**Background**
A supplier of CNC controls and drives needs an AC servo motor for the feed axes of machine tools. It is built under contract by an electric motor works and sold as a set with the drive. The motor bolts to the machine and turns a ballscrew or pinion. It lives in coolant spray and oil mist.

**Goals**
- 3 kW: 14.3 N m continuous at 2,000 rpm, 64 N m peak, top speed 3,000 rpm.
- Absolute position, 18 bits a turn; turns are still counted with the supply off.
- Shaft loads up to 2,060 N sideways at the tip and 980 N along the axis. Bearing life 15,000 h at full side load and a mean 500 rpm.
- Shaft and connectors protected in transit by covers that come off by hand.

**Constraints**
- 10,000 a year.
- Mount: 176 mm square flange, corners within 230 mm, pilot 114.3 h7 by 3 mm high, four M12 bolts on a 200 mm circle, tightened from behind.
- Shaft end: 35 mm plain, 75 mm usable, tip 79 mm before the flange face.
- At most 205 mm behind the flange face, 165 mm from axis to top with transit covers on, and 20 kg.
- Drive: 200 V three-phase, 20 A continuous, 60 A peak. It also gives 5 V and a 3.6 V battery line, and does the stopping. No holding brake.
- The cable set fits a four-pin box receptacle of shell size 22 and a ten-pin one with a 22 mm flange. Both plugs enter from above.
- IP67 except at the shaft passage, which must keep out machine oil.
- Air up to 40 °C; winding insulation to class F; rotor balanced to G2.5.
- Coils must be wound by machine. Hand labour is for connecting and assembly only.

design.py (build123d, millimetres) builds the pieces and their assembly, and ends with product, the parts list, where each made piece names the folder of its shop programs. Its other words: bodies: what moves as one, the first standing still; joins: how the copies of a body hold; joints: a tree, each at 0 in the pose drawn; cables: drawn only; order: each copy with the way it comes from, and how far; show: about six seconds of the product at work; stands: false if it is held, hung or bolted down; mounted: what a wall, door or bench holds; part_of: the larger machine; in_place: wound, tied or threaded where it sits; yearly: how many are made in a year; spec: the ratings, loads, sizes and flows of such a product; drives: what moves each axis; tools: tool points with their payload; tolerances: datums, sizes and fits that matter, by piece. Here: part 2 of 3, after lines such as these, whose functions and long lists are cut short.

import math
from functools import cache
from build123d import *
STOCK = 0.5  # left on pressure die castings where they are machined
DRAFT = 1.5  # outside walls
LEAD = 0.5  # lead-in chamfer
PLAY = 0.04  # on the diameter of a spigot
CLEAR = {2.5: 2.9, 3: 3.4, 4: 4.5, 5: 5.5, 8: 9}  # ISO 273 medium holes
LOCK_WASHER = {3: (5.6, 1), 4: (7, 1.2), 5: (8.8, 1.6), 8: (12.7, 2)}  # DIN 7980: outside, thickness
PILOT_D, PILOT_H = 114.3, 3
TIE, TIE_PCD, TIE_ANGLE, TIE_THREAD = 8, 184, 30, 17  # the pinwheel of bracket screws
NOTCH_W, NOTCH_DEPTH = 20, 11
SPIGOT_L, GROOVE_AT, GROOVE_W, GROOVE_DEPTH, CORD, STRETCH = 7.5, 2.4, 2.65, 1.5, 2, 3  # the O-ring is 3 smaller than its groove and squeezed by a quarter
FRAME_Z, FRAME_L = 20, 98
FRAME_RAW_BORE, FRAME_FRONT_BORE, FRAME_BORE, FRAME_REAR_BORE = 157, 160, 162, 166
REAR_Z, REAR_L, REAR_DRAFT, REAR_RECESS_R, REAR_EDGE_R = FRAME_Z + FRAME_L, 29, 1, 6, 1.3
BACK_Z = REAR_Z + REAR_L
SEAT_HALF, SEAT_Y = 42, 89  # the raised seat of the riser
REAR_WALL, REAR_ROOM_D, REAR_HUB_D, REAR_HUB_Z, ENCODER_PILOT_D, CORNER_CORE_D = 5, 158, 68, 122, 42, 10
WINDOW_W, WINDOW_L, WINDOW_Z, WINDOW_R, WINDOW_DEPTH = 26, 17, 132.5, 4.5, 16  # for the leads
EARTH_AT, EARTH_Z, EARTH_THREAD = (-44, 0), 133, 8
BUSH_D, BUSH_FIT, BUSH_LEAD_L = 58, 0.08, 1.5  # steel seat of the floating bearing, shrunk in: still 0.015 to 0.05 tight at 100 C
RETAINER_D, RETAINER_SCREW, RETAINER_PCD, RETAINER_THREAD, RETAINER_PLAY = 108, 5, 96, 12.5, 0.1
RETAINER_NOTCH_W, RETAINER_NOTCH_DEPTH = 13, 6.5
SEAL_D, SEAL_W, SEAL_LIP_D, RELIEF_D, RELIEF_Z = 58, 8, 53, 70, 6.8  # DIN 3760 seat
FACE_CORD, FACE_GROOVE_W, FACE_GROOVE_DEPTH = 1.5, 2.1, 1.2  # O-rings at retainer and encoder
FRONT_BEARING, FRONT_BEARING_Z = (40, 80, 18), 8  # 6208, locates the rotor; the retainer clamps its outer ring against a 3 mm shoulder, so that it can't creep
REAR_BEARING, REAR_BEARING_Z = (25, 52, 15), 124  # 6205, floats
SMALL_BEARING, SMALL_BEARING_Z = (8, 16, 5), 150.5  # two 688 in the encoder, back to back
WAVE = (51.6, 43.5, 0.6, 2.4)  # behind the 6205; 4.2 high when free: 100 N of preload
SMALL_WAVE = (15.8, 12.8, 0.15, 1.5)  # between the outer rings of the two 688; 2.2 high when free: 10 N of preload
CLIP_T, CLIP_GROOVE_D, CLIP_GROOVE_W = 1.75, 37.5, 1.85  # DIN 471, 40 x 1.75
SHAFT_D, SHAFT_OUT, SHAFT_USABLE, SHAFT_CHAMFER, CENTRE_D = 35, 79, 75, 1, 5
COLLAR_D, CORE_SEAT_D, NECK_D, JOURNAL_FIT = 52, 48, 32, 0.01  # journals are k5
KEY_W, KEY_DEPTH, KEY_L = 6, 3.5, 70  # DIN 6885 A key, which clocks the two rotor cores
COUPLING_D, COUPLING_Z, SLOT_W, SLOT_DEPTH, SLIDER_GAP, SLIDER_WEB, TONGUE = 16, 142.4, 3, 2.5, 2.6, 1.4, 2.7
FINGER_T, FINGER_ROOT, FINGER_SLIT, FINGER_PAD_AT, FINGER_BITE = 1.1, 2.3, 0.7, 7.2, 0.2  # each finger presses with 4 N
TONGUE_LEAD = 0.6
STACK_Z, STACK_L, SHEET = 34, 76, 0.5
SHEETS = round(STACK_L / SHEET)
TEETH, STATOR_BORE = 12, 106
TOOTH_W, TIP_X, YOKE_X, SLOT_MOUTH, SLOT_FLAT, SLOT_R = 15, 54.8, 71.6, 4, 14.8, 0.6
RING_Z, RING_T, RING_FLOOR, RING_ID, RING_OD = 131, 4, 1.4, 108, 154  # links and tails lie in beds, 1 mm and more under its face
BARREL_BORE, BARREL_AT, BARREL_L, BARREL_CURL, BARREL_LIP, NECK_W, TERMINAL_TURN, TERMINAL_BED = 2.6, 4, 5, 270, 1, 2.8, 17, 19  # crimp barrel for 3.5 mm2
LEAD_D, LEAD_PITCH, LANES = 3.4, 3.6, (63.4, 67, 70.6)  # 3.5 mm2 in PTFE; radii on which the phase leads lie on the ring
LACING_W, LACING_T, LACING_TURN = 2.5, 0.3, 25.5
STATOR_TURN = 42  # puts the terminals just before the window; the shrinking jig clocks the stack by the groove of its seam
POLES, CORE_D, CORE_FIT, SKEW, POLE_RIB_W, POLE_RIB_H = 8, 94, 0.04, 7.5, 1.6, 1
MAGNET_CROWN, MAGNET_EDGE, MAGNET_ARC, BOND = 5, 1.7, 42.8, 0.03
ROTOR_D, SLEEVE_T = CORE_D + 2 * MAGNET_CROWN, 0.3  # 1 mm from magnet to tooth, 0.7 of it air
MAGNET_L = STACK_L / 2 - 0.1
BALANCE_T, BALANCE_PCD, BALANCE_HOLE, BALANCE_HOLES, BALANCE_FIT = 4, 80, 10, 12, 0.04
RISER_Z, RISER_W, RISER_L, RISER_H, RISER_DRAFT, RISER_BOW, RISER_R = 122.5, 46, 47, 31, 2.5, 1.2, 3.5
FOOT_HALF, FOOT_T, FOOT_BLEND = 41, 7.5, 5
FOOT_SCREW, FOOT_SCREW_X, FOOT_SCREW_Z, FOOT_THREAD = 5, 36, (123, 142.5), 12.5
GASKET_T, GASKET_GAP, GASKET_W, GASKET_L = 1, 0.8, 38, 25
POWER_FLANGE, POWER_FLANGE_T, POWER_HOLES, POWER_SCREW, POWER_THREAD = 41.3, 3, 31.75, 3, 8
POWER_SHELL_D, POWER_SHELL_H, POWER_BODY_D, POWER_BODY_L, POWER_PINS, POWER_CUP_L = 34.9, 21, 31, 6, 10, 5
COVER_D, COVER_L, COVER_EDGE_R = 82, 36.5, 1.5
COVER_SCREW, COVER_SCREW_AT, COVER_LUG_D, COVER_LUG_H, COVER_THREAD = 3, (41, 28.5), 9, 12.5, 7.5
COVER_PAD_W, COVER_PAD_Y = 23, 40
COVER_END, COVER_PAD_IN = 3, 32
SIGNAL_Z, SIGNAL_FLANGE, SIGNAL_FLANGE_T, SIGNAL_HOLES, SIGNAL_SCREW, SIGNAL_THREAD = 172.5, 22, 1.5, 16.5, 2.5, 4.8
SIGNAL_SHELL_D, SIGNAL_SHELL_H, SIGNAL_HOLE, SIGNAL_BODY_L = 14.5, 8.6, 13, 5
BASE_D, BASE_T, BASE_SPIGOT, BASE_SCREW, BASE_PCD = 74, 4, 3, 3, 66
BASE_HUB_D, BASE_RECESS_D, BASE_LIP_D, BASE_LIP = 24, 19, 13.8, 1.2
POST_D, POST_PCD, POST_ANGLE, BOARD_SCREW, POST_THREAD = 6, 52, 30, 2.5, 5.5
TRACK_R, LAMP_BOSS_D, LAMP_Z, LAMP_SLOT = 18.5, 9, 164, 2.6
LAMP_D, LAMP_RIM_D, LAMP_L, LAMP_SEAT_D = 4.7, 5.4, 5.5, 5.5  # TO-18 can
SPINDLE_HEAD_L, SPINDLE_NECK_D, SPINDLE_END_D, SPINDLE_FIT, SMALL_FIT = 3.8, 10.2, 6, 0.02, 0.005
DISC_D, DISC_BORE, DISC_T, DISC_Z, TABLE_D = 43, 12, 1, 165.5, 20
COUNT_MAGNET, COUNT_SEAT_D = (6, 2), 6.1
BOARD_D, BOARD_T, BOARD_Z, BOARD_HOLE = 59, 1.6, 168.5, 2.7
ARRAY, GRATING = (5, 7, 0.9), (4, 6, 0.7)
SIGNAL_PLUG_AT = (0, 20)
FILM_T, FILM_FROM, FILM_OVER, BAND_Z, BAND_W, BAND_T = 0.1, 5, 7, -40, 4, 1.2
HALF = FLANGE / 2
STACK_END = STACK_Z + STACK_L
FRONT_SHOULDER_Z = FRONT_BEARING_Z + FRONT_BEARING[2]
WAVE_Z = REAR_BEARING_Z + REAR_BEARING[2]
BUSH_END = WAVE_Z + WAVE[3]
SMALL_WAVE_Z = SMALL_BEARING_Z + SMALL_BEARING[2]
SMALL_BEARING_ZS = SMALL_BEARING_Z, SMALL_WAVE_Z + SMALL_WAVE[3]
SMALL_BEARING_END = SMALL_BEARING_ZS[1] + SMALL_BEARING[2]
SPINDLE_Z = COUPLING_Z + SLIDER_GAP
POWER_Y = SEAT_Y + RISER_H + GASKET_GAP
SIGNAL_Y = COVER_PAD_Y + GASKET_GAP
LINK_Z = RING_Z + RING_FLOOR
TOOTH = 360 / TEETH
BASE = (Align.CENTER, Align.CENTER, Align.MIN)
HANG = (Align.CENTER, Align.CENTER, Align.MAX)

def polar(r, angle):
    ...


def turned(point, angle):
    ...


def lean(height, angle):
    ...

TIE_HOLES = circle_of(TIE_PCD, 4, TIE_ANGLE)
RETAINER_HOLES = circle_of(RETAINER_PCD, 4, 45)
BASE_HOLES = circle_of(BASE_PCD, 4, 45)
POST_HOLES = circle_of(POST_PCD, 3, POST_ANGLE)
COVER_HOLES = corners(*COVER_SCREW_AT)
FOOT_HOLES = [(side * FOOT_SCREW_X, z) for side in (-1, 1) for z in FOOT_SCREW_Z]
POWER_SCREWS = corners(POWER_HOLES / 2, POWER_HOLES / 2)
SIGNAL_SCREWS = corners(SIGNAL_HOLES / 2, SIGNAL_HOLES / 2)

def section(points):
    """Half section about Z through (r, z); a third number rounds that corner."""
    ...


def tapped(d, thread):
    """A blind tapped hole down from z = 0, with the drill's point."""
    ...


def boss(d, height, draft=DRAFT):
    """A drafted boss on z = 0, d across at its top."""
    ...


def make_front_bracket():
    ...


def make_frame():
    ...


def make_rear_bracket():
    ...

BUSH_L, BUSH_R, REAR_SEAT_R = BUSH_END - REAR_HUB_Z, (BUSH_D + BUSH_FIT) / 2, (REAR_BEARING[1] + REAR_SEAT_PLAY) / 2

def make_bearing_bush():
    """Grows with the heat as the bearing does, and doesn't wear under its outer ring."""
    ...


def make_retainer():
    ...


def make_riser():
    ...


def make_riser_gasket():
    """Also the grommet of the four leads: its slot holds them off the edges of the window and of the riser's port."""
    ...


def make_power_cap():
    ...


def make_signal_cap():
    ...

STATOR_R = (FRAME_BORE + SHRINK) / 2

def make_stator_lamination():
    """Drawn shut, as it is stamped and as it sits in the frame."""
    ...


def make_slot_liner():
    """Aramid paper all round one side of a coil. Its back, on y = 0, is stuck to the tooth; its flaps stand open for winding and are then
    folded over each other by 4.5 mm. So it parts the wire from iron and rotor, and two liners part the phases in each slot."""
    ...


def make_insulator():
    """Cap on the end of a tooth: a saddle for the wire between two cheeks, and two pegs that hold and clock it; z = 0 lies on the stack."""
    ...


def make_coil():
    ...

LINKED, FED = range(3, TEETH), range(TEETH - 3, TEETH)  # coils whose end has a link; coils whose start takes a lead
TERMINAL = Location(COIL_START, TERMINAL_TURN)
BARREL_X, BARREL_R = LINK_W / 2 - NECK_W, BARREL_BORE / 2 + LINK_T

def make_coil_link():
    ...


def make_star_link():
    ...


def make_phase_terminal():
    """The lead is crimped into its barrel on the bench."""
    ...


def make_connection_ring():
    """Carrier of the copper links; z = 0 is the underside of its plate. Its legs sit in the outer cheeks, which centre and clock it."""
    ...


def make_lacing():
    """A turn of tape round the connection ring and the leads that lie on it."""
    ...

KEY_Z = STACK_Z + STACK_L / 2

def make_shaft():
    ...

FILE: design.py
@cache
def make_rotor_core():
    """Carries one row of magnets. Its ribs stand half the skew off the keyway, so the second row is the same piece turned over."""
    bore = (CORE_SEAT_D - CORE_FIT) / 2
    with BuildPart() as part:
        extrude(core_outline(), STACK_L / 2)
        extrude(core_bore(bore), STACK_L / 2, mode=Mode.SUBTRACT)
        for z, way in ((0, 1), (STACK_L / 2, -1)):
            revolve(core_lead_in(z, way), Axis.Z, mode=Mode.SUBTRACT)
    return part.part


def core_outline():
    with BuildSketch() as sketch:
        Circle(CORE_D / 2)
        with PolarLocations(CORE_D / 2, POLES, (360 / POLES + SKEW) / 2):
            RectangleRounded(2 * POLE_RIB_H, POLE_RIB_W, 0.3)
    return sketch.sketch


def core_bore(r):
    with BuildSketch() as sketch:
        Circle(r)
        with Locations((CORE_SEAT_D / 2, 0)):
            RectangleRounded(2 * (KEY_W - KEY_DEPTH + 0.2), KEY_W + 0.1, 0.25)
    return sketch.sketch


def core_lead_in(z, way):
    r = CORE_SEAT_D / 2
    return section([(r - 1, z), (r + 1.2, z), (r + 0.25, z + way * 0.55), (r - 1, z + way * 0.55)])


@cache
def make_rotor_magnet():
    inner, half = CORE_D / 2 + BOND, MAGNET_ARC / 2
    with BuildPart() as part:
        with BuildSketch():
            with BuildLine():
                ThreePointArc(polar(inner, -half), (inner, 0), polar(inner, half))
                ThreePointArc(polar(inner + MAGNET_EDGE, -half), (ROTOR_D / 2 - BOND, 0), polar(inner + MAGNET_EDGE, half))
                for side in (-half, half):
                    Line(polar(inner, side), polar(inner + MAGNET_EDGE, side))
            make_face()
        extrude(amount=MAGNET_L / 2, both=True)
    return part.part


@cache
def make_balance_ring():
    """Closes the rotor's end. Putty in its holes corrects up to 95 g mm a ring; keyway and 0.03 of run-out give 120 g mm in all, and G2.5 allows 48."""
    with BuildPart() as part:
        with BuildSketch():
            Circle(ROTOR_D / 2 - BOND)
            Circle((CORE_SEAT_D - BALANCE_FIT) / 2, mode=Mode.SUBTRACT)
            with PolarLocations(BALANCE_PCD / 2, BALANCE_HOLES):
                Circle(BALANCE_HOLE / 2, mode=Mode.SUBTRACT)
        extrude(amount=BALANCE_T)
    return part.part


# ======== Encoder: all under the cover is ========

@cache
def make_slider():
    """Cross slide of the coupling: one tongue for the shaft, one square to it for the encoder.
    A spring finger at each end of a tongue holds it against one flank of its slot, so that there is no backlash."""
    flank, foot, tip, pad_r = SLOT_W / 2, SLIDER_WEB / 2, SLIDER_WEB / 2 + TONGUE, 0.55
    slit, ends = flank - FINGER_T - FINGER_SLIT / 2, [side * (FINGER_ROOT + COUPLING_D / 2) for side in (-1, 1)]
    with BuildPart() as tongue:
        with BuildSketch(Plane.XY.offset(-foot)) as plan:
            Rectangle(COUPLING_D, SLOT_W - PLAY)
            Circle(COUPLING_D / 2, mode=Mode.INTERSECT)
            with Locations(*[(side * FINGER_PAD_AT, flank + FINGER_BITE - pad_r) for side in (-1, 1)]):
                Circle(pad_r)
            with Locations(*[(x, slit) for x in ends]):
                SlotOverall(COUPLING_D, FINGER_SLIT, mode=Mode.SUBTRACT)
        extrude(amount=SLIDER_WEB)
        extrude(plan.sketch, -TONGUE, taper=0.6)
        with BuildSketch(Plane.YZ):  # lead-in
            Polygon((flank + 0.3, foot), (-flank - 0.3, foot), (-flank - 0.3, TONGUE_LEAD - tip), (0.3 - flank, -tip), (flank - 0.3, -tip), (flank + 0.3, TONGUE_LEAD - tip), align=None)
        extrude(amount=COUPLING_D, both=True, mode=Mode.INTERSECT)
    sides = Plane.XY, Plane((0, 0, 0), x_dir=(0, 1, 0), z_dir=(0, 0, -1))
    with BuildPart() as part:
        Cylinder(COUPLING_D / 2, SLIDER_WEB)
        with BuildSketch(*sides):  # the web leaves the fingers free
            with Locations(*[(x, slit - FINGER_SLIT / 2) for x in ends]):
                RectangleRounded(COUPLING_D, FINGER_T + 2 * FINGER_SLIT + FINGER_BITE, FINGER_SLIT / 2, align=(Align.CENTER, Align.MIN))
            with Locations((1, 1)):
                Rectangle(COUPLING_D, COUPLING_D, align=Align.MIN)
        extrude(amount=SLIDER_WEB, both=True, mode=Mode.SUBTRACT)
        with Locations(*sides):
            add(tongue.part)
    return part.part


SPINDLE_L = DISC_Z - SPINDLE_Z
SPINDLE_LINE = [
    (SPINDLE_END_D / 2 - 0.3, SPINDLE_L), ((SPINDLE_END_D + SPINDLE_FIT) / 2, SPINDLE_L - LEAD), ((SPINDLE_END_D + SPINDLE_FIT) / 2, SMALL_BEARING_END - SPINDLE_Z),
    (SMALL_BEARING[0] / 2 - 0.3, SMALL_BEARING_END - SPINDLE_Z), ((SMALL_BEARING[0] + SMALL_FIT) / 2, SMALL_BEARING_END - SPINDLE_Z - 0.3),
    ((SMALL_BEARING[0] + SMALL_FIT) / 2, SMALL_BEARING_Z - SPINDLE_Z),
    (SPINDLE_NECK_D / 2, SMALL_BEARING_Z - SPINDLE_Z), (SPINDLE_NECK_D / 2, SPINDLE_HEAD_L), (COUPLING_D / 2 - 0.3, SPINDLE_HEAD_L), (COUPLING_D / 2, SPINDLE_HEAD_L - 0.3), (COUPLING_D / 2, 0),
]


@cache
def make_encoder_spindle():
    with BuildPart() as part:
        revolve(section([(0, SPINDLE_L), *SPINDLE_LINE, (0, 0)]), Axis.Z)
        Box(SLOT_W, 2 * COUPLING_D, SLOT_DEPTH, align=BASE, mode=Mode.SUBTRACT)
    return part.part


HUB_TABLE = DISC_Z - SMALL_BEARING_END
HUB_L = HUB_TABLE + COUNT_MAGNET[1]
HUB_NOSE = 1
HUB_LINE = [((DISC_BORE - PLAY) / 2 - 0.3, HUB_L), ((DISC_BORE - PLAY) / 2, HUB_L - 0.3), ((DISC_BORE - PLAY) / 2, HUB_TABLE), (TABLE_D / 2, HUB_TABLE), (TABLE_D / 2, HUB_NOSE)]


@cache
def make_disc_hub():
    with BuildPart() as part:
        revolve(section([(0, HUB_L), *HUB_LINE, (SPINDLE_NECK_D / 2, HUB_NOSE), (SPINDLE_NECK_D / 2, 0), (0, 0)]), Axis.Z)
        Hole(SPINDLE_END_D / 2)
        with Locations((0, 0, HUB_TABLE)):
            Cylinder(COUNT_SEAT_D / 2, COUNT_MAGNET[1], align=BASE, mode=Mode.SUBTRACT)
    return part.part


BASE_HUB_H, BASE_SHOULDER, POST_H = SMALL_BEARING_END - BACK_Z, SMALL_BEARING_Z - BACK_Z, BOARD_Z - BACK_Z
BASE_FOOT_LINE = [((ENCODER_PILOT_D - PLAY) / 2 - LEAD, -BASE_SPIGOT), ((ENCODER_PILOT_D - PLAY) / 2, LEAD - BASE_SPIGOT), ((ENCODER_PILOT_D - PLAY) / 2, 0),
                  ((BASE_D - PLAY) / 2 - 0.3, 0), ((BASE_D - PLAY) / 2, 0.3), ((BASE_D - PLAY) / 2, BASE_T)]
BASE_SEAT_R = (SMALL_BEARING[1] + BOND) / 2  # the rear outer ring slides in its wet adhesive, which sets while the wave washer holds the pair preloaded
BASE_BORE_LINE = [(BASE_SEAT_R + 0.3, BASE_HUB_H), (BASE_SEAT_R, BASE_HUB_H - 0.3), (BASE_SEAT_R, BASE_SHOULDER), (BASE_LIP_D / 2, BASE_SHOULDER), (BASE_LIP_D / 2, 0)]


@cache
def base_casting():
    """The encoder's body as it leaves the die; z = 0 lies on the rear bracket."""
    rim, pilot, hub, recess = BASE_D / 2 + STOCK, ENCODER_PILOT_D / 2 + STOCK, BASE_HUB_D / 2, BASE_RECESS_D / 2
    seat, lip, nose = SMALL_BEARING[1] / 2 - STOCK, BASE_LIP_D / 2 - STOCK, -BASE_SPIGOT - STOCK
    with BuildPart() as part:
        revolve(section([(pilot - 4, nose), (pilot - 0.1, nose), (pilot + 0.1, -STOCK), (rim + 0.1, -STOCK), (rim - 0.1, BASE_T), (hub + 0.4, BASE_T, 1.5), (hub, BASE_HUB_H),
                         (seat + 0.25, BASE_HUB_H), (seat - 0.25, BASE_SHOULDER + STOCK), (lip + 0.1, BASE_SHOULDER + STOCK), (lip - 0.1, BASE_SHOULDER - BASE_LIP),
                         (recess, BASE_SHOULDER - BASE_LIP, 0.8), (recess + 0.3, 0), (pilot - 4.4, 0, 1)]), Axis.Z)
        with Locations(*[(x, y, BASE_T - 1) for x, y in POST_HOLES]):
            add(boss(POST_D, POST_H - BASE_T + 1 + STOCK))
        with BuildPart() as holder:
            with Locations((TRACK_R, 0, BASE_T - 1)):
                add(boss(LAMP_BOSS_D, LAMP_Z - BACK_Z - BASE_T + 1))
            with BuildSketch(Plane.XY.offset(LAMP_Z - BACK_Z)):  # way for the lamp's leads
                with Locations((TRACK_R + LAMP_BOSS_D / 2, 0)):
                    SlotCenterToCenter(LAMP_BOSS_D, LAMP_SLOT + 0.9)
            extrude(amount=BASE_T + 2 - (LAMP_Z - BACK_Z), taper=2.3, mode=Mode.SUBTRACT)
    return part.part


@cache
def make_encoder_body():
    far, nose = BASE_D / 2 + 2, -BASE_SPIGOT - 1
    with BuildPart() as part:
        add(base_casting())
        revolve(section([(0, -BASE_SPIGOT), *BASE_FOOT_LINE, (far, BASE_T), (far, nose), (0, nose)]), Axis.Z, mode=Mode.SUBTRACT)
        revolve(section([(0, BASE_HUB_H), *BASE_BORE_LINE, (0, 0)]), Axis.Z, mode=Mode.SUBTRACT)
        split(bisect_by=Plane.XY.offset(POST_H), keep=Keep.BOTTOM)
        with Locations(*BASE_HOLES):
            Hole(CLEAR[BASE_SCREW] / 2)
        with Locations((TRACK_R, 0, LAMP_Z - BACK_Z)):
            Cylinder(LAMP_SEAT_D / 2, LAMP_L, align=HANG, mode=Mode.SUBTRACT)
        with Locations(*[(x, y, POST_H) for x, y in POST_HOLES]):
            add(tapped(BOARD_SCREW, POST_THREAD), mode=Mode.SUBTRACT)
    return part.part


@cache
def make_encoder_board():
    with BuildPart() as part:
        Cylinder(BOARD_D / 2, BOARD_T, align=BASE)
        with Locations(*POST_HOLES):
            Hole(BOARD_HOLE / 2)
    return part.part


COVER_BORE_LINE = [(BASE_D / 2 + FACE_GROOVE_W, 0), (BASE_D / 2 + FACE_GROOVE_W, FACE_GROOVE_DEPTH), (BASE_D / 2 + 0.3, FACE_GROOVE_DEPTH),
                   (BASE_D / 2, FACE_GROOVE_DEPTH + 0.3), (BASE_D / 2, BASE_T + 1), (COVER_PAD_IN - 2, BASE_T + 1)]


COVER_PAD = Plane((0, COVER_PAD_Y, SIGNAL_Z - BACK_Z), x_dir=(-1, 0, 0), z_dir=(0, 1, 0))


def cover_slide():
    """Side core for the receptacle's hole, which leaves some stock all round to drill out."""
    r, deep = SIGNAL_HOLE / 2 - STOCK, COVER_PAD_Y - COVER_PAD_IN + 1
    with BuildPart(COVER_PAD) as part:
        with Locations((0, 0, -deep)):
            Cone(r - lean(deep, DRAFT), r + lean(COVER_L, DRAFT), deep + COVER_L, align=BASE)
    return part.part


@cache
def cover_casting():
    """The encoder's cup as it leaves the die; z = 0 is its rim."""
    r, room, inside = COVER_D / 2, BASE_D / 2 - 0.3, COVER_L - COVER_END
    with BuildPart() as part:
        revolve(section([(0, -STOCK), (r, -STOCK), (r - lean(COVER_L, DRAFT), COVER_L, COVER_EDGE_R), (0, COVER_L)]), Axis.Z)
        with BuildSketch(Plane.XY.offset(-STOCK)):
            with Locations((0, COVER_PAD_Y + 1.2)):
                RectangleRounded(COVER_PAD_W + 1.2, 10, 1.5, align=(Align.CENTER, Align.MAX))
        extrude(amount=COVER_L + STOCK, taper=1)
        with BuildSketch(Plane.XY.offset(-STOCK)):
            for x, y in COVER_HOLES:
                SlotCenterPoint((0.88 * x, 0.88 * y), (x, y), COVER_LUG_D + 0.6)
        extrude(amount=COVER_LUG_H + STOCK, taper=DRAFT)
        with BuildSketch(Plane.XY.offset(-STOCK)) as hollow:  # thicker under the receptacle
            Circle(room)
            with Locations((0, COVER_PAD_IN + 0.9)):
                Rectangle(COVER_D, 10, align=(Align.CENTER, Align.MIN), mode=Mode.SUBTRACT)
            fillet(hollow.vertices().filter_by(lambda v: v.Y > 1), 5)
        extrude(amount=inside + STOCK, taper=DRAFT, mode=Mode.SUBTRACT)
        fillet(part.edges().filter_by_position(Axis.Z, inside - 0.01, inside + 0.01), 1)
        add(cover_slide(), mode=Mode.SUBTRACT)
    return part.part


@cache
def make_encoder_cover():
    with BuildPart() as part:
        add(cover_casting())
        split(bisect_by=Plane.XY, keep=Keep.TOP)
        split(bisect_by=COVER_PAD, keep=Keep.BOTTOM)
        revolve(section([(0, 0), *COVER_BORE_LINE, (0, BASE_T + 1)]), Axis.Z, mode=Mode.SUBTRACT)
        with Locations(*COVER_HOLES):
            Hole(CLEAR[COVER_SCREW] / 2)
        with Locations(COVER_PAD):
            Cylinder(SIGNAL_HOLE / 2, COVER_PAD_Y - COVER_PAD_IN + 2, align=HANG, mode=Mode.SUBTRACT)
            with Locations(*SIGNAL_SCREWS):
                add(tapped(SIGNAL_SCREW, SIGNAL_THREAD), mode=Mode.SUBTRACT)
    return part.part


# ======== Bought parts ========

@cache
def make_cap_screw(d, length):
    """ISO 4762."""
    head, key = {3: (5.5, 2.5), 4: (7, 3), 5: (8.5, 4), 8: (13, 6)}[d]
    tip = min(0.12 * d, 0.6)
    with BuildPart() as part:
        revolve(section([(0, -length), (d / 2 - tip, -length), (d / 2, tip - length), (d / 2, 0), (head / 2, 0), (head / 2, 0.9 * d), (head / 2 - 0.09 * d, d), (0, d)]), Axis.Z)
        with BuildSketch(Plane.XY.offset(d)):
            RegularPolygon(key / 2, 6, major_radius=False)
        extrude(amount=-0.55 * d, mode=Mode.SUBTRACT)
    return part.part


@cache
def make_pan_screw(d, length):
    """ISO 7045."""
    head, high = {2.5: (5, 2.1), 3: (5.6, 2.4)}[d]
    tip = 0.12 * d
    with BuildPart() as part:
        revolve(section([(0, -length), (d / 2 - tip, -length), (d / 2, tip - length), (d / 2, 0), (head / 2, 0), (head / 2, high, 0.55 * high), (0, high)]), Axis.Z)
        with Locations((0, 0, high)):
            for angle in (0, 90):
                Box(0.5 * head, 0.2 * d, 0.6 * high, rotation=(0, 0, angle), align=HANG, mode=Mode.SUBTRACT)
    return part.part


@cache
def make_lock_washer(d):
    outside, thick = LOCK_WASHER[d]
    with BuildPart() as part:
        Cylinder(outside / 2, thick, align=BASE)
        Hole(outside / 2 - thick)
        with Locations(Location((outside / 2, 0, thick / 2), (30, 0, 0))):
            Box(outside / 2, 0.12 * thick + 0.1, 4 * thick, mode=Mode.SUBTRACT)
    return part.part


def make_tube(bore, outside, length):
    with BuildPart() as part:
        Cylinder(outside / 2, length, align=BASE)
        Hole(bore / 2)
    return part.part


@cache
def make_inner_ring(bore, outside, width):
    a, b, edge = bore / 2, bore / 2 + 0.16 * (outside - bore), width / 18
    with BuildPart() as part:
        revolve(section([(a, 0, edge), (b, 0), (b, width), (a, width, edge)]), Axis.Z)
        with Locations((0, 0, width / 2)):
            Torus((bore + outside) / 4, 0.135 * (outside - bore) + 0.01, mode=Mode.SUBTRACT)  # raceway
    return part.part


@cache
def make_outer_ring(bore, outside, width):
    """With the balls and their shields."""
    a, b, c, edge = bore / 2 + 0.16 * (outside - bore) + 0.1, outside / 2 - 0.16 * (outside - bore), outside / 2, width / 18
    with BuildPart() as part:
        revolve(section([(a, 0.3), (b, 0.3), (b, 0), (c, 0, edge), (c, width, edge), (b, width), (b, width - 0.3), (a, width - 0.3)]), Axis.Z)
        with Locations((0, 0, width / 2)):
            Torus((bore + outside) / 4, 0.135 * (outside - bore))
    return part.part


def make_key():
    with BuildPart() as part:
        with BuildSketch():
            SlotOverall(KEY_L, KEY_W)
        extrude(amount=KEY_W)
        chamfer(part.edges().filter_by(Plane.XY), 0.3)
    return part.part


def make_o_ring(bore, cord):
    with BuildPart() as part:
        Torus((bore + cord) / 2, cord / 2)
    return part.part


def make_oil_seal():
    """DIN 3760 A; its open side with the spring faces the machine's oil."""
    r, h, w = FRONT_BEARING[0] / 2, (SEAL_D - FRONT_BEARING[0]) / 2, SEAL_W
    case = [(0.93, 0), (1, 0.1), (1, 0.9), (0.93, 1), (0.76, 1), (0.72, 0.95), (0.72, 0.28)]
    lip = [(0.3, 0.28), (0.25, 0.42), (0.3, 0.56), (0.3, 0.76), (0.36, 0.8), (0.36, 0.88), (0.3, 0.95), (0.23, 0.95), (0, 0.72), (0.205, 0.28), (0.22, 0)]
    with BuildPart() as part:
        revolve(section([(r + a * h, b * w) for a, b in case] + [(r + a * w, b * w) for a, b in lip]), Axis.Z)
        with Locations((0, 0, 0.66 * w)):
            Torus(r + 0.34 * w, 0.07 * w)
    return part.part


def make_circlip():
    inner, lug, width, hole, wide, gap = CLIP_GROOVE_D / 2, 6, 4.4, 2.5, 5, 5.6
    across = (gap + wide) / 2
    with BuildPart() as part:
        with BuildSketch() as flat:
            with Locations((0, 0.2 * width)):
                Circle(inner + 0.8 * width)
            with Locations((-across, -0.6 * inner), (across, -0.6 * inner)):
                Rectangle(wide, inner + lug, align=(Align.CENTER, Align.MAX))
            Circle(inner + lug, mode=Mode.INTERSECT)
            Circle(inner, mode=Mode.SUBTRACT)
            Rectangle(gap, inner + 2 * lug, align=(Align.CENTER, Align.MAX), mode=Mode.SUBTRACT)
            fillet(flat.vertices(), 0.15 * width)
            down = math.sqrt((inner + lug - hole) ** 2 - across**2)
            with Locations((-across, -down), (across, -down)):
                Circle(hole / 2, mode=Mode.SUBTRACT)
        extrude(amount=CLIP_T)
    return part.part


def make_wave_washer(outside, bore, thickness, height):
    wave = (height - thickness) / 2
    rims = [Edge.make_spline([(*polar(d / 2, a), wave + wave * math.cos(math.radians(3 * a))) for a in range(0, 360, 10)], periodic=True) for d in (bore, outside)]
    with BuildPart() as part:
        extrude(Face.make_surface_from_curves(*rims), amount=thickness, dir=(0, 0, 1))
    return part.part


def flange_plate(side, holes, screw):
    with BuildSketch() as sketch:
        RectangleRounded(side, side, (side - holes) / 2 - 0.3)
        with GridLocations(holes, holes, 2, 2):
            Circle(screw / 2 + 0.15, mode=Mode.SUBTRACT)
    return sketch.sketch


def make_flange_gasket(side, holes, screw, body):
    with BuildPart() as part:
        extrude(flange_plate(side, holes, screw), GASKET_T)
        Hole(body / 2 + 0.25)
    return part.part


def make_power_receptacle():
    top, r = POWER_FLANGE_T + POWER_SHELL_H, POWER_SHELL_D / 2
    with BuildPart() as part:
        extrude(flange_plate(POWER_FLANGE, POWER_HOLES, POWER_SCREW), POWER_FLANGE_T)
        revolve(section([(0, -POWER_BODY_L), (POWER_BODY_D / 2, -POWER_BODY_L), (POWER_BODY_D / 2, 1), (r + 0.3, 1), (r + 0.3, POWER_FLANGE_T + 2.5), (r - 0.8, POWER_FLANGE_T + 2.5),
                         (r - 0.8, POWER_FLANGE_T + 4), (r, POWER_FLANGE_T + 4.8), (r, top - LEAD), (r - LEAD, top), (r - 2.3, top), (r - 2.3, POWER_FLANGE_T + 2), (0, POWER_FLANGE_T + 2)]), Axis.Z)
        with Locations((0, r - 2.8, POWER_FLANGE_T)):
            Box(2.2, 2, POWER_SHELL_H - 2, align=BASE)  # key
        with GridLocations(POWER_PINS, POWER_PINS, 2, 2):
            Cylinder(1.8, top - 4, align=BASE)
            Cylinder(2.6, POWER_BODY_L + POWER_CUP_L, align=HANG)  # solder cups
    return part.part


def make_signal_receptacle():
    top, r = SIGNAL_FLANGE_T + SIGNAL_SHELL_H, SIGNAL_SHELL_D / 2
    with BuildPart() as part:
        extrude(flange_plate(SIGNAL_FLANGE, SIGNAL_HOLES, SIGNAL_SCREW), SIGNAL_FLANGE_T)
        revolve(section([(0, -SIGNAL_BODY_L), (SIGNAL_HOLE / 2 - 0.2, -SIGNAL_BODY_L), (SIGNAL_HOLE / 2 - 0.2, 1), (r, 1), (r, top - 0.3), (r - 0.3, top), (r - 1.2, top), (r - 1.2, 2), (0, 2)]), Axis.Z)
        with Locations((0, r - 1.4, 1)):
            Box(1.2, 1, top - 2, align=BASE)  # key
        with Locations(*[((k - (n - 1) / 2) * 2.4, row * 2.4) for row, n in ((-1, 3), (0, 4), (1, 3)) for k in range(n)]):
            Cylinder(0.4, top - 2, align=BASE)
            Cylinder(0.6, SIGNAL_BODY_L + 2.5, align=HANG)  # solder cups
    return part.part


LUG_T, LUG_REACH, LUG_BARREL = 1, 13.7, 5.6


def make_earth_lug():
    with BuildPart() as part:
        with BuildSketch():
            Circle(4.5)
            Rectangle(LUG_REACH - 5.6, 0.85 * LUG_BARREL, align=(Align.MIN, Align.CENTER))
            Circle(2.15, mode=Mode.SUBTRACT)
        extrude(amount=LUG_T)
        with BuildSketch(Plane.YZ.offset(LUG_REACH)):
            with Locations((0, LUG_BARREL / 2)):
                Circle(LUG_BARREL / 2)
                Circle(LUG_BARREL / 2 - LUG_T + 0.1, mode=Mode.SUBTRACT)
        extrude(amount=-6.2)
    return part.part


def make_block(length, width, height):
    with BuildPart() as part:
        Box(length, width, height, align=BASE)
    return part.part


def make_rod(d, length):
    with BuildPart() as part:
        Cylinder(d / 2, length, align=BASE)
    return part.part


def make_lamp():
    with BuildPart() as part:
        revolve(section([(0, 0), (LAMP_RIM_D / 2, 0), (LAMP_RIM_D / 2, 0.5), (LAMP_D / 2, 0.5), (LAMP_D / 2, LAMP_L - 0.6), (LAMP_D / 2 - 0.4, LAMP_L - 0.6),
                         (LAMP_D / 2 - 0.4, LAMP_L + 0.6, 1.1), (0, LAMP_L + 0.6)]), Axis.Z)
    return part.part


HEADER_H, HEADER_DEPTH, PLUG_OUT = 4.3, 4.1, 2.5


def make_header(ways):
    """JST GH side-entry header, open toward +Y."""
    with BuildPart() as part:
        Box(1.25 * ways + 3.25, HEADER_DEPTH, HEADER_H, align=BASE)
        with Locations((0, 1, 0.7)):
            Box(1.25 * ways + 1.35, HEADER_DEPTH, HEADER_H - 1.4, align=BASE, mode=Mode.SUBTRACT)
    return part.part


def make_plug(ways):
    with BuildPart() as part:
        with Locations((0, 1 - HEADER_DEPTH / 2, 0.75)):
            Box(1.25 * ways + 1.25, HEADER_DEPTH - 1 + PLUG_OUT, HEADER_H - 1.5, align=(Align.CENTER, Align.MIN, Align.MIN))
        with Locations((0, HEADER_DEPTH / 2 + 0.1, 1)):
            Box(2, PLUG_OUT - 0.1, HEADER_H - 1, align=(Align.CENTER, Align.MIN, Align.MIN))  # latch
    return part.part

def make_rubber_band():
    """Two turns that cross over each other."""
    r = SHAFT_D / 2 + FILM_T
    with BuildPart() as part:
        for shift, slant, inner, outer in ((-1.2, 5, r, r + BAND_T), (1.2, -5, r, r + 1.3 * BAND_T)):
            with BuildPart():
                with Locations(Location((0, 0, shift), (0, slant, 0))):
                    Box(2 * SHAFT_D, 2 * SHAFT_D, BAND_W)
                Cylinder(outer, SHAFT_D, mode=Mode.INTERSECT)
                Hole(inner, SHAFT_D)
    return part.part


# ======== Places ========

MOTOR = Location(Plane((0, 0, HALF), x_dir=(-1, 0, 0), z_dir=(0, 1, 0)))
FORWARD = Rot(180, 0, 0)


def at(z, xy=(0, 0), turn=0):
    """On the motor's axes."""
    return MOTOR * Location((*xy, z), turn)


def upright(z, y, xy=(0, 0)):
    """Standing on top of the motor, y over its axis."""
    return Location((xy[0], z + xy[1], HALF + y))


def tooth(k, z):
    return at(z, turn=STATOR_TURN + k * TOOTH)


MAGNET_PLACES = [(STACK_Z + (row + 0.5) * STACK_L / 2, k * 360 / POLES + (0.5 - row) * SKEW) for row in (0, 1) for k in range(POLES)]

if __name__ == "__main__":
    assembly = Compound(children=[
        at(FRAME_Z) * make_frame(),  # Frame-1
        at(0) * make_front_bracket(),  # Front bracket-1
        at(REAR_Z) * make_rear_bracket(),  # Rear bracket-1
        at(REAR_HUB_Z) * make_bearing_bush(),  # Bearing bush-1
        at(-PILOT_H) * make_retainer(),  # Retainer-1
        upright(RISER_Z, SEAT_Y) * make_riser(),  # Riser-1
        upright(WINDOW_Z, SEAT_Y) * make_riser_gasket(),  # Riser gasket-1
        at(BACK_Z) * make_encoder_cover(),  # Encoder cover-1
        upright(RISER_Z, POWER_Y + POWER_FLANGE_T + POWER_SHELL_H) * make_power_cap(),  # Power cap-1
        upright(SIGNAL_Z, SIGNAL_Y + SIGNAL_FLANGE_T + SIGNAL_SHELL_H) * make_signal_cap(),  # Signal cap-1
        *[at(STACK_Z + k * SHEET, turn=STATOR_TURN) * make_stator_lamination() for k in range(SHEETS)],  # Stator lamination
        *[tooth(k, STACK_Z + STACK_L / 2) * flank * Pos((TIP_X + YOKE_X) / 2, TOOTH_W / 2) * make_slot_liner() for k in range(TEETH) for flank in (Location(), FORWARD)],  # Slot liner
        *[place * make_insulator() for k in range(TEETH) for place in (tooth(k, STACK_Z) * FORWARD, tooth(k, STACK_END))],  # Tooth insulator
        *[tooth(k, STACK_Z) * make_coil() for k in range(TEETH)],  # Coil
        tooth(0, RING_Z) * make_connection_ring(),  # Connection ring-1
        *[tooth(k, LINK_Z) * make_coil_link() for k in LINKED],  # Coil link
        tooth(0, LINK_Z) * make_star_link(),  # Star link-1
        *[tooth(k, LINK_Z) * TERMINAL * make_phase_terminal() for k in FED],  # Phase terminal
        *[tooth(k, RING_Z) * Rot(0, 0, LACING_TURN) * make_lacing() for k in FED],  # Lead lacing
        at(0) * make_shaft(),  # Shaft-1
        *[place * make_rotor_core() for place in (at(STACK_Z), at(STACK_END) * FORWARD)],  # Rotor core
        at(KEY_Z, (CORE_SEAT_D / 2 - KEY_DEPTH, 0)) * Rot(0, 90, 0) * make_key(),  # Key-1
        *[at(z, turn=angle) * make_rotor_magnet() for z, angle in MAGNET_PLACES],  # Rotor magnet
        *[at(z) * make_balance_ring() for z in (STACK_Z - BALANCE_T, STACK_END)],  # Balance ring
        at(STACK_Z - BALANCE_T) * make_tube(ROTOR_D, ROTOR_D + 2 * SLEEVE_T, STACK_L + 2 * BALANCE_T),  # Magnet sleeve-1
        at(FRONT_BEARING_Z) * make_inner_ring(*FRONT_BEARING),  # Front bearing inner-1
        at(FRONT_BEARING_Z) * make_outer_ring(*FRONT_BEARING),  # Front bearing outer-1
        at(REAR_BEARING_Z) * make_inner_ring(*REAR_BEARING),  # Rear bearing inner-1
        at(REAR_BEARING_Z) * make_outer_ring(*REAR_BEARING),  # Rear bearing outer-1
        at(FRONT_BEARING_Z - CLIP_T) * make_circlip(),  # Circlip-1
        at(WAVE_Z) * make_wave_washer(*WAVE),  # Wave washer-1
        at(SEAL_W - PILOT_H) * FORWARD * make_oil_seal(),  # Oil seal-1
        at(FRAME_Z + GROOVE_AT + GROOVE_W / 2) * make_o_ring(FRAME_FRONT_BORE - 2 * GROOVE_DEPTH, CORD),  # Front O-ring-1
        at(REAR_Z - GROOVE_AT - GROOVE_W / 2) * make_o_ring(FRAME_REAR_BORE - 2 * GROOVE_DEPTH, CORD),  # Rear O-ring-1
        at(FRONT_BEARING_Z + FACE_GROOVE_DEPTH / 2) * make_o_ring(FRONT_BEARING[1], FACE_CORD),  # Retainer O-ring-1
        at(BACK_Z + FACE_GROOVE_DEPTH / 2) * make_o_ring(BASE_D, FACE_CORD),  # Cover O-ring-1
        at(COUPLING_Z + SLIDER_GAP / 2) * make_slider(),  # Coupling slider-1
        at(BACK_Z) * make_encoder_body(),  # Encoder body-1
        at(SPINDLE_Z) * make_encoder_spindle(),  # Encoder spindle-1
        *[at(z) * make_inner_ring(*SMALL_BEARING) for z in SMALL_BEARING_ZS],  # Encoder bearing inner
        *[at(z) * make_outer_ring(*SMALL_BEARING) for z in SMALL_BEARING_ZS],  # Encoder bearing outer
        at(SMALL_WAVE_Z) * make_wave_washer(*SMALL_WAVE),  # Encoder wave washer-1
        at(SMALL_BEARING_END) * make_disc_hub(),  # Disc hub-1
        at(DISC_Z) * make_tube(DISC_BORE, DISC_D, DISC_T),  # Code disc-1
        at(DISC_Z) * make_rod(*COUNT_MAGNET),  # Counting magnet-1
        at(LAMP_Z - LAMP_L, (TRACK_R, 0)) * make_lamp(),  # Encoder lamp-1
        at(BOARD_Z) * make_encoder_board(),  # Encoder board-1
        at(BOARD_Z - ARRAY[2], (TRACK_R, 0)) * make_block(*ARRAY),  # Photodiode array-1
        at(BOARD_Z - ARRAY[2] - GRATING[2], (TRACK_R, 0)) * make_block(*GRATING),  # Grating-1
        at(BOARD_Z + BOARD_T, SIGNAL_PLUG_AT, 180) * make_header(8),  # Signal header-1
        at(BOARD_Z + BOARD_T, SIGNAL_PLUG_AT, 180) * make_plug(8),  # Signal plug-1
        upright(RISER_Z, POWER_Y) * make_power_receptacle(),  # Power receptacle-1
        upright(RISER_Z, POWER_Y - (GASKET_GAP + GASKET_T) / 2) * make_flange_gasket(POWER_FLANGE, POWER_HOLES, POWER_SCREW, POWER_BODY_D),  # Power gasket-1
        upright(SIGNAL_Z, SIGNAL_Y) * make_signal_receptacle(),  # Signal receptacle-1
        upright(SIGNAL_Z, SIGNAL_Y - (GASKET_GAP + GASKET_T) / 2) * make_flange_gasket(SIGNAL_FLANGE, SIGNAL_HOLES, SIGNAL_SCREW, SIGNAL_HOLE),  # Signal gasket-1
        at(EARTH_Z, EARTH_AT, 90) * FORWARD * make_earth_lug(),  # Earth lug-1
        at(EARTH_Z - LUG_T, EARTH_AT) * FORWARD * make_lock_washer(4),  # Lock washer M4-1
        at(EARTH_Z - LUG_T - LOCK_WASHER[4][1], EARTH_AT) * FORWARD * make_cap_screw(4, 8),  # Earth screw-1
        *[place * make_lock_washer(TIE) for xy in TIE_HOLES for place in (at(NOTCH_DEPTH, xy) * FORWARD, at(BACK_Z, xy))],  # Lock washer M8
        *[at(NOTCH_DEPTH - LOCK_WASHER[TIE][1], xy) * FORWARD * make_cap_screw(TIE, 25) for xy in TIE_HOLES],  # Front screw
        *[at(BACK_Z + LOCK_WASHER[TIE][1], xy) * make_cap_screw(TIE, 45) for xy in TIE_HOLES],  # Rear screw
        *[at(RETAINER_NOTCH_DEPTH - PILOT_H, xy) * FORWARD * make_cap_screw(RETAINER_SCREW, 16) for xy in RETAINER_HOLES],  # Retainer screw
        *[upright(0, SEAT_Y + FOOT_T, xy) * make_lock_washer(FOOT_SCREW) for xy in FOOT_HOLES],  # Lock washer M5
        *[upright(0, SEAT_Y + FOOT_T + LOCK_WASHER[FOOT_SCREW][1], xy) * make_cap_screw(FOOT_SCREW, 20) for xy in FOOT_HOLES],  # Riser screw
        *[upright(RISER_Z, POWER_Y + POWER_FLANGE_T, xy) * make_lock_washer(3) for xy in POWER_SCREWS],  # Lock washer M3
        *[at(BACK_Z + COVER_LUG_H, xy) * make_lock_washer(3) for xy in COVER_HOLES],  # Lock washer M3
        *[upright(RISER_Z, POWER_Y + POWER_FLANGE_T + LOCK_WASHER[3][1], xy) * make_cap_screw(POWER_SCREW, 10) for xy in POWER_SCREWS],  # Power screw
        *[at(BACK_Z + COVER_LUG_H + LOCK_WASHER[3][1], xy) * make_pan_screw(COVER_SCREW, 20) for xy in COVER_HOLES],  # Cover screw
        *[at(BACK_Z + BASE_T, xy) * make_cap_screw(BASE_SCREW, 10) for xy in BASE_HOLES],  # Encoder screw
        *[at(BOARD_Z + BOARD_T, xy) * make_pan_screw(BOARD_SCREW, 6) for xy in POST_HOLES],  # Board screw
        *[upright(SIGNAL_Z, SIGNAL_Y + SIGNAL_FLANGE_T, xy) * make_pan_screw(SIGNAL_SCREW, 6) for xy in SIGNAL_SCREWS],  # Signal screw
        at(-SHAFT_OUT - FILM_OVER) * make_tube(SHAFT_D, SHAFT_D + 2 * FILM_T, SHAFT_OUT + FILM_OVER - FILM_FROM),  # Shaft film-1
        at(BAND_Z) * make_rubber_band(),  # Rubber band-1
    ])


# ======== The product ========

def copies(piece, count, first=1):
    return [f"{piece}-{k}" for k in range(first, first + count)]


def made(material, finish, **more):
    return {"material": material, "finish": finish, **more}


def bought(name, material, finish, grams, **more):
    return {"bought": name, "material": material, "finish": finish, "grams": grams, **more}


def screw(name):
    return {"bought": name, "finish": "stainless steel"}  # A2-70


def lock_washer(d, grams):
    return bought(f"spring lock washer M{d}, DIN 7980, square section, {d + 0.1} x {LOCK_WASHER[d][0]} x {LOCK_WASHER[d][1]}", "stainless steel", "stainless steel", grams)


def o_ring(bore, cord):
    return {"bought": f"ORING {bore:g}x{cord:g}", "material": "rubber NBR", "finish": "black rubber"}


def spigot_ring(bore):
    root = bore - 2 * GROOVE_DEPTH
    return bought(f"O-ring {root - STRETCH:g} x {CORD}, NBR 70, stretched onto a groove of {root:g}", "rubber NBR", "black rubber", 1.9)


def band(d, z, size):
    """Tolerance of a round face about Z, on its size as drawn."""
    return {"at": [0, 0, z], "d": d, "size": size}


def cable(d, finish, *points):
    """Points and directions on the motor's axes."""
    return {"d": d, "finish": finish, "through": [["stator", [-x, z, HALF + y], [-u, w, v]] for (x, y, z), (u, v, w) in points]}


def put(way, travel, *names):
    return {"put": list(names), "from": list(way), "travel": travel}


def outward(angle):
    x, y = polar(1, angle)
    return -x, 0, y


FRONT, REAR, ABOVE = (0, -1, 0), (0, 1, 0), (0, 0, 1)
STATOR_SHEETS, CORES = copies("Stator lamination", SHEETS), copies("Rotor core", 2)
COILS, MAGNETS = copies("Coil", TEETH), copies("Rotor magnet", 2 * POLES)
LINERS, INSULATORS = copies("Slot liner", 2 * TEETH), copies("Tooth insulator", 2 * TEETH)
LINKS, TERMINALS = copies("Coil link", len(LINKED)), copies("Phase terminal", len(FED))
LACINGS = copies("Lead lacing", len(FED))

MADE = {
    "Frame": made("aluminium 6063-T6", "black paint"),
    "Front bracket": made("aluminium A356", "aluminium"),  # bright only where it is turned and masked: its edges are painted black
    "Rear bracket": made("aluminium A356", "black paint"),
    "Bearing bush": made("steel C45", "bright steel"),
    "Retainer": made("aluminium A380", "#77787a aluminium"),
    "Riser": made("aluminium A380", "black paint"),
    "Riser gasket": made("rubber NBR", "black rubber"),
    "Encoder cover": made("aluminium A380", "black paint"),
    "Power cap": made("LDPE", "#c0281e plastic", flexible=True),
    "Signal cap": made("LDPE", "#c0281e plastic", flexible=True),
    "Stator lamination": made("electrical steel M400-50A", "steel"),
    "Slot liner": made("aramid paper", "white plastic", flexible=True),  # calendered, self-adhesive on its back; bears the heat of a class F winding
    "Tooth insulator": made("PPS-GF40", "#e6dcbe plastic"),  # bears the heat of a class F winding
    "Coil": made("copper", "copper", flexible=True),  # 4.9 m of soft class F enamelled wire, wound on its tooth while the stack is open; the enamel isn't drawn
    "Connection ring": made("PPS-GF40", "#8a6f4a plastic"),  # bears the heat of soldering the tails
    "Coil link": made("copper", "copper"),
    "Star link": made("copper", "copper"),
    "Phase terminal": made("copper", "copper"),
    "Shaft": made("steel C45", "bright steel"),
    "Rotor core": made("sintered steel", "steel"),
    "Balance ring": made("stainless steel 304", "stainless steel"),
    "Coupling slider": made("PPSU", "black plastic", flexible=True),  # its four fingers spring, and keep their force at 100 C
    "Encoder body": made("aluminium A380", "aluminium"),
    "Encoder spindle": made("stainless steel 303", "stainless steel"),
    "Disc hub": made("brass C360", "brass"),
    "Encoder board": made("FR4", "green"),
}
BOUGHT = {
    "Rotor magnet": bought("sintered neodymium arc magnet N42SH, crowned, 35.6 x 37.9 x 5, 150 C, unmagnetised", "neodymium magnet", "nickel", 40.3),
    "Magnet sleeve": bought("glass-fibre banding tape with epoxy, class F, wound on under tension to 0.3 thick and baked", "glass fibre", "#d8cf9a plastic", 16, flexible=True),
    "Lead lacing": bought("braided glass-fibre lacing tape 2.5 x 0.3, class F", "glass fibre", "white plastic", 0.08, flexible=True),
    "Key": bought("parallel key DIN 6885 A 6 x 6 x 70", "steel", "bright steel", 19),
    "Front bearing inner": bought("deep groove ball bearing 6208-2Z/C3, 40 x 80 x 18", "bearing steel", "bright steel", 115),
    "Front bearing outer": bought("deep groove ball bearing 6208-2Z/C3, 40 x 80 x 18", "bearing steel", "bright steel", 255),
    "Rear bearing inner": {"bought": "BEARING 6205"},
    "Rear bearing outer": {"bought": "BEARING 6205"},
    "Encoder bearing inner": {"bought": "BEARING 688"},
    "Encoder bearing outer": {"bought": "BEARING 688"},
    "Circlip": bought("shaft circlip DIN 471 40 x 1.75, groove 37.5 x 1.85", "spring steel", "blackened spring steel", 6.01),
    "Wave washer": bought("wave spring washer for bearing 6205, 51.6 x 43.5 x 0.6, 100 N", "spring steel", "bright steel", 2.85, flexible=True),
    "Encoder wave washer": bought("wave spring washer for bearing 688, 15.8 x 12.8 x 0.15, 10 N", "stainless spring steel 301", "stainless steel", 0.08, flexible=True),
    "Oil seal": bought("rotary shaft seal 40 x 58 x 8, type A, nbr", "rubber", "black rubber", 20),
    "Front O-ring": spigot_ring(FRAME_FRONT_BORE),
    "Rear O-ring": spigot_ring(FRAME_REAR_BORE),
    "Retainer O-ring": o_ring(FRONT_BEARING[1], FACE_CORD),
    "Cover O-ring": o_ring(BASE_D, FACE_CORD),
    "Code disc": bought("chrome-on-glass code disc 43 x 12 x 1, absolute, 18 bit", "glass", "clear", 3.3),
    "Grating": bought("chrome-on-glass index grating 4 x 6 x 0.7", "glass", "clear", 0.04),
    "Photodiode array": bought("opto encoder chip with photodiode array, 18 bit, SPI, optoQFN 5 x 7, 5 V", "plastic", "black plastic", 0.1),
    "Encoder lamp": bought("infrared LED 850 nm with collimating lens, TO-18, 20 mA", "steel", "nickel", 0.3),
    "Counting magnet": bought("neodymium disc magnet 6 x 2, magnetised across", "neodymium magnet", "nickel", 0.42),
    "Signal header": bought("JST GH connector, 8 ways, header and latching plug, 1 A", "PA6", "#e6dcbe plastic", 0.3),
    "Signal plug": bought("JST GH connector, 8 ways, header and latching plug, 1 A", "PA6", "white plastic", 0.2),
    "Power receptacle": bought("circular connector, box mount receptacle MS3102R22-22P, sealed, 4 pins, 500 V, 46 A", "aluminium", "black paint", 48),
    "Power gasket": bought("flange gasket for shell size 22, NBR, 1 mm", "rubber NBR", "black rubber", 1.1),
    "Signal receptacle": bought("circular connector, sealed box mount receptacle of the CM10 kind, flange 22 square, 10 pins, 200 V, 3 A", "zinc", "nickel", 9),
    "Signal gasket": bought("flange gasket 22 square, NBR, 1 mm", "rubber NBR", "black rubber", 0.4),
    "Earth lug": bought("bare crimp ring terminal M4, 2.6-6.6 mm2", "copper, tinned", "tin", 1.4),
    "Lock washer M3": lock_washer(3, 0.1),
    "Lock washer M4": lock_washer(4, 0.2),
    "Lock washer M5": lock_washer(5, 0.4),
    "Lock washer M8": lock_washer(8, 1),
    # Retainer, encoder, board and signal screws have no washer and go in with thread locker; the retainer's are tightened to 2 N m.
    "Earth screw": screw("ISO4762 M4x8"),
    "Front screw": screw("ISO4762 M8x25"),
    "Rear screw": screw("ISO4762 M8x45"),
    "Retainer screw": screw("ISO4762 M5x16"),
    "Riser screw": screw("ISO4762 M5x20"),
    "Power screw": screw("ISO4762 M3x10"),
    "Cover screw": screw("ISO7045 M3x20"),
    "Encoder screw": screw("ISO4762 M3x10"),
    "Board screw": screw("ISO7045 M2.5x6"),
    "Signal screw": screw("ISO7045 M2.5x6"),
    "Shaft film": bought("rust-preventing polyethylene wrapping film, 0.1 mm", "LDPE", "clear", 0.85, flexible=True),
    "Rubber band": bought("rubber band 4 x 1.2", "rubber NR", "#c8923a rubber", 0.8),
}
# Standard faces, bearing seats, and the shrink and press fits, which stay tight at both ends of their bands when the motor is hot
BANDS = {
    "Stator lamination": [band(2 * STATOR_R, SHEET / 2, [-0.04, 0.08])],
    "Frame": [band(FRAME_BORE, FRAME_L / 2, "JS7")],
    "Front bracket": [band(PILOT_D, -PILOT_H / 2, [-0.025, 0]), band(FRONT_BEARING[1], FRONT_SHOULDER_Z - FRONT_BEARING[2] / 2, "H6")],
    "Rear bracket": [band(BUSH_D, BUSH_END - REAR_Z - BUSH_L / 2, "JS6")],
    "Bearing bush": [band(2 * BUSH_R, BUSH_L / 2, "js6"), band(2 * REAR_SEAT_R, BUSH_L / 2, "H6")],
    "Shaft": [band(SHAFT_D, -SHAFT_OUT / 2, [0, 0.01]), band(CORE_SEAT_D, KEY_Z, "js5"),
              band(FRONT_BEARING[0] + JOURNAL_FIT, FRONT_SHOULDER_Z - FRONT_BEARING[2] / 2, [-0.008, 0.003]),  # 40 k5
              band(REAR_BEARING[0] + JOURNAL_FIT, WAVE_Z - REAR_BEARING[2] / 2, [-0.008, 0.001])],  # 25 k5
    "Balance ring": [band(CORE_SEAT_D - BALANCE_FIT, BALANCE_T / 2, "JS6")],
    "Encoder spindle": [band(SPINDLE_END_D + SPINDLE_FIT, SPINDLE_L - HUB_TABLE / 2, "js6")],
    "Disc hub": [band(SPINDLE_END_D, HUB_TABLE / 2, "H6")],
}

LEAD_Z, LEAD_BEND, EARTH_LANE = RING_Z + RING_T + LEAD_D / 2, 12, 45
BOW_Y = 37  # the leads swing in to here before they leave: 15 mm of slack, by which the receptacle is lifted for soldering
CUP_Y, CUP = POWER_Y - POWER_BODY_L - POWER_CUP_L, POWER_PINS / 2
PLUG_Z, PLUG_END = BOARD_Z + BOARD_T + HEADER_H / 2, HEADER_DEPTH / 2 + PLUG_OUT
SIGNAL_CUPS = [(-3.6, 0), (-2.4, 2.4), (-2.4, -2.4), (-1.2, 0), (1.2, 0), (2.4, -2.4), (2.4, 2.4), (3.6, 0)]
LOOP_Y, LOOP_Z, LOOP_R = -16, 176, 3  # the signal wires' loop, by which the cover lifts 70 mm before its plug is drawn
LAMP_PAD_R, LAMP_PAD_PITCH = 25.5, 2
UP, DOWN, AFT, AHEAD = (0, 1, 0), (0, -1, 0), (0, 0, 1), (0, 0, -1)


def lane(r, angle, z=LEAD_Z, way=1):
    return (*polar(r, angle), z), (*polar(way, angle + 90), 0)


def to_receptacle(place, side):
    """From its bow, which it enters from that side, over the connection ring and through the gasket's slot to a solder cup."""
    x, y = (place - 1.5) * LEAD_PITCH, BOW_Y + place * LEAD_PITCH
    bend, far = LEAD_BEND + (-place % 3) * LEAD_PITCH, abs(x) < LEAD_PITCH
    cup = math.copysign(CUP, x), CUP_Y, RISER_Z + (-CUP if far else CUP)
    return [((x + side * bend, y, LEAD_Z), (-side, 0, 0)), ((x, y + bend, LEAD_Z), UP), ((x, RING_OD / 2 - 1, LEAD_Z), UP),
            ((x, SEAT_Y + GASKET_T / 2, WINDOW_Z), (0, 1, -0.4)), (cup, (0, 1, -0.3) if far else UP)]


def phase_lead(k, colour):
    """Out of its barrel and under each lacing that follows, changing to the next lane inward before it passes another phase's terminal."""
    turn = STATOR_TURN + FED[k] * TOOTH
    along = lambda y: turned(tuple((TERMINAL * Pos(BARREL_X, y)).position)[:2], turn)
    heading = (*polar(1, turn + TERMINAL_TURN + 90), 0)
    laced = [lane(r, turn + LACING_TURN + (j + back) * TOOTH) for j, r in enumerate(reversed(LANES[k:])) for back in (-0.5, 0)][1:]
    return cable(LEAD_D, colour, ((*along(BARREL_AT + BARREL_L), LINK_Z + BARREL_R), heading), *laced, *to_receptacle(k + 1, 1))


def signal_wire(k, colour):
    x, (u, w), plug = (k - 3.5) * 1.25, SIGNAL_CUPS[k], SIGNAL_PLUG_AT[1]
    return cable(0.8, f"{colour} plastic", ((x, plug - PLUG_END, PLUG_Z), DOWN), ((x, LOOP_Y, LOOP_Z - LOOP_R), DOWN), ((x, LOOP_Y - LOOP_R, LOOP_Z), AFT),
                 ((x, LOOP_Y, LOOP_Z + LOOP_R), UP), ((x, plug - 3, LOOP_Z + LOOP_R), UP), ((u, SIGNAL_Y - SIGNAL_BODY_L - 2.5, SIGNAL_Z + w), UP))


product = {
    "name": "AC servo motor, 3 kW, 176 mm flange",
    "yearly": 10000,
    "pieces": {**{name: {"folder": name.lower().replace(" ", "_"), **entry} for name, entry in MADE.items()}, **BOUGHT},
    "tolerances": {piece: {"features": bands} for piece, bands in BANDS.items()},
    "bodies": {
        "stator": ["Frame-1"],
        # The coupling's slider and the encoder's spindle are counted to the rotor, though they slide on it a little
        "rotor": ["Shaft-1", "Key-1", *CORES, *MAGNETS, *copies("Balance ring", 2), "Magnet sleeve-1", "Front bearing inner-1", "Rear bearing inner-1", "Circlip-1", "Coupling slider-1",
                  "Encoder spindle-1", *copies("Encoder bearing inner", 2), "Disc hub-1", "Code disc-1", "Counting magnet-1", "Shaft film-1", "Rubber band-1"],
    },
    "joins": [
        *[[a, b, "glue"] for a, b in zip(STATOR_SHEETS, STATOR_SHEETS[1:])],  # the sheets' bonding varnish is baked under pressure
        *[[sheet, "Frame-1", "press"] for sheet in STATOR_SHEETS],  # the frame is shrunk on
        *[[cap, STATOR_SHEETS[-(k % 2)], "glue"] for k, cap in enumerate(INSULATORS)],  # the impregnating varnish bonds all of the winding
        *[[COILS[k // 2], cap, "glue"] for k, cap in enumerate(INSULATORS)],
        *[[liner, INSULATORS[k - k % 2], "glue"] for k, liner in enumerate(LINERS)],
        *[["Connection ring-1", strip, "glue"] for strip in (*LINKS, "Star link-1", *TERMINALS)],  # the same varnish
        *[[link, COILS[k - step], "solder"] for link, k in zip(LINKS, LINKED) for step in (0, 3)],  # with an iron and tin-silver, 3 s a joint
        *[["Star link-1", coil, "solder"] for coil in COILS[:3]],
        *[[terminal, COILS[k], "solder"] for terminal, k in zip(TERMINALS, FED)],
        *[[lacing, "Connection ring-1", "glue"] for lacing in LACINGS],  # knotted, then soaked with the varnish
        ["Bearing bush-1", "Rear bracket-1", "press"],  # shrunk in
        *[[part, "Shaft-1", "press"] for part in CORES + copies("Balance ring", 2)],  # shrunk on
        *[[magnet, CORES[k // POLES], "glue"] for k, magnet in enumerate(MAGNETS)],
        *[["Magnet sleeve-1", ring, "glue"] for ring in copies("Balance ring", 2)],
        ["Front bearing inner-1", "Shaft-1", "press"],
        ["Rear bearing inner-1", "Shaft-1", "press"],
        ["Circlip-1", "Shaft-1", "snap"],
        ["Oil seal-1", "Retainer-1", "press"],
        *[[ring, "Encoder spindle-1", "press"] for ring in copies("Encoder bearing inner", 2)],
        *[[ring, "Encoder body-1", "glue"] for ring in copies("Encoder bearing outer", 2)],
        ["Disc hub-1", "Encoder spindle-1", "press"],
        ["Code disc-1", "Disc hub-1", "glue"],
        ["Counting magnet-1", "Disc hub-1", "glue"],
        ["Encoder lamp-1", "Encoder body-1", "glue"],
        ["Grating-1", "Photodiode array-1", "glue"],
        *[[part, "Encoder board-1", "solder"] for part in ("Photodiode array-1", "Signal header-1")],
        ["Power cap-1", "Power receptacle-1", "press"],
        ["Signal cap-1", "Signal receptacle-1", "press"],
        ["Shaft film-1", "Shaft-1", "linked"],  # only wrapped round it, and held by the band
        ["Rubber band-1", "Shaft film-1", "tie"],
    ],
    "joints": [{"name": "shaft", "type": "hinge", "on": "stator", "moves": "rotor", "at": [0, 0, HALF], "axis": [0, 1, 0]}],
    "drives": [{"joint": "shaft", "by": [STATOR_SHEETS[SHEETS // 4], MAGNETS[0]], "rated": 14.3, "peak": 64, "speed": 18000, "brake": False}],
    "tools": [{"on": "Shaft-1", "at": [0, -SHAFT_OUT, HALF], "payload_kg": 210}],
    # Supply, from the drive in its cabinet, which also holds the fuses, the current limit and the stop circuit (torque off, dynamic brake, contactor):
    #   U, V, W: 200 V three-phase, 13 A rated, 20 A at stall, 60 A peak; power receptacle, 3.5 mm2 leads, laced to the ring, phase terminals, four coils in series a phase, star link.
    #   Earth: power receptacle, 3.5 mm2 lead, lug and screw of its own on the rear bracket.
    #   Encoder: 5 V, 0.1 A, and 3.6 V, 10 uA from the drive's battery; signal receptacle, eight wires with the two RS-422 pairs, latching plug on the board.
    #   Lamp: 20 mA from the board by two wires. There is no brake and no fan.
    #   Temperature: a thermistor on the encoder board, and the drive's overload model for the winding. No signal wire enters the winding's room.
    "cables": [
        *[phase_lead(k, f"{colour} plastic") for k, colour in enumerate(("red", "white", "black"))],
        cable(LEAD_D, "green plastic", ((EARTH_AT[0], EARTH_AT[1] + LUG_REACH - 3, EARTH_Z - LUG_BARREL / 2), UP),
              lane(EARTH_LANE, 140, EARTH_Z - 1, -1), *to_receptacle(0, -1)),
        *[signal_wire(k, colour) for k, colour in enumerate(("red", "black", "orange", "blue", "white", "yellow", "brown", "grey"))],
        *[cable(0.7, colour, ((TRACK_R, side * 0.6, LAMP_Z - LAMP_L), AHEAD), (((TRACK_R + LAMP_PAD_R) / 2, side * 0.6, LAMP_Z - LAMP_L - 3.5), (1, 0, 0)),
                ((LAMP_PAD_R, side * 0.6, LAMP_Z - LAMP_L), AFT), ((LAMP_PAD_R, side * LAMP_PAD_PITCH / 2, BOARD_Z), AFT)) for side, colour in ((1, "red plastic"), (-1, "black plastic"))],
    ],
    "order": [
        {"put": ["Frame-1"]},
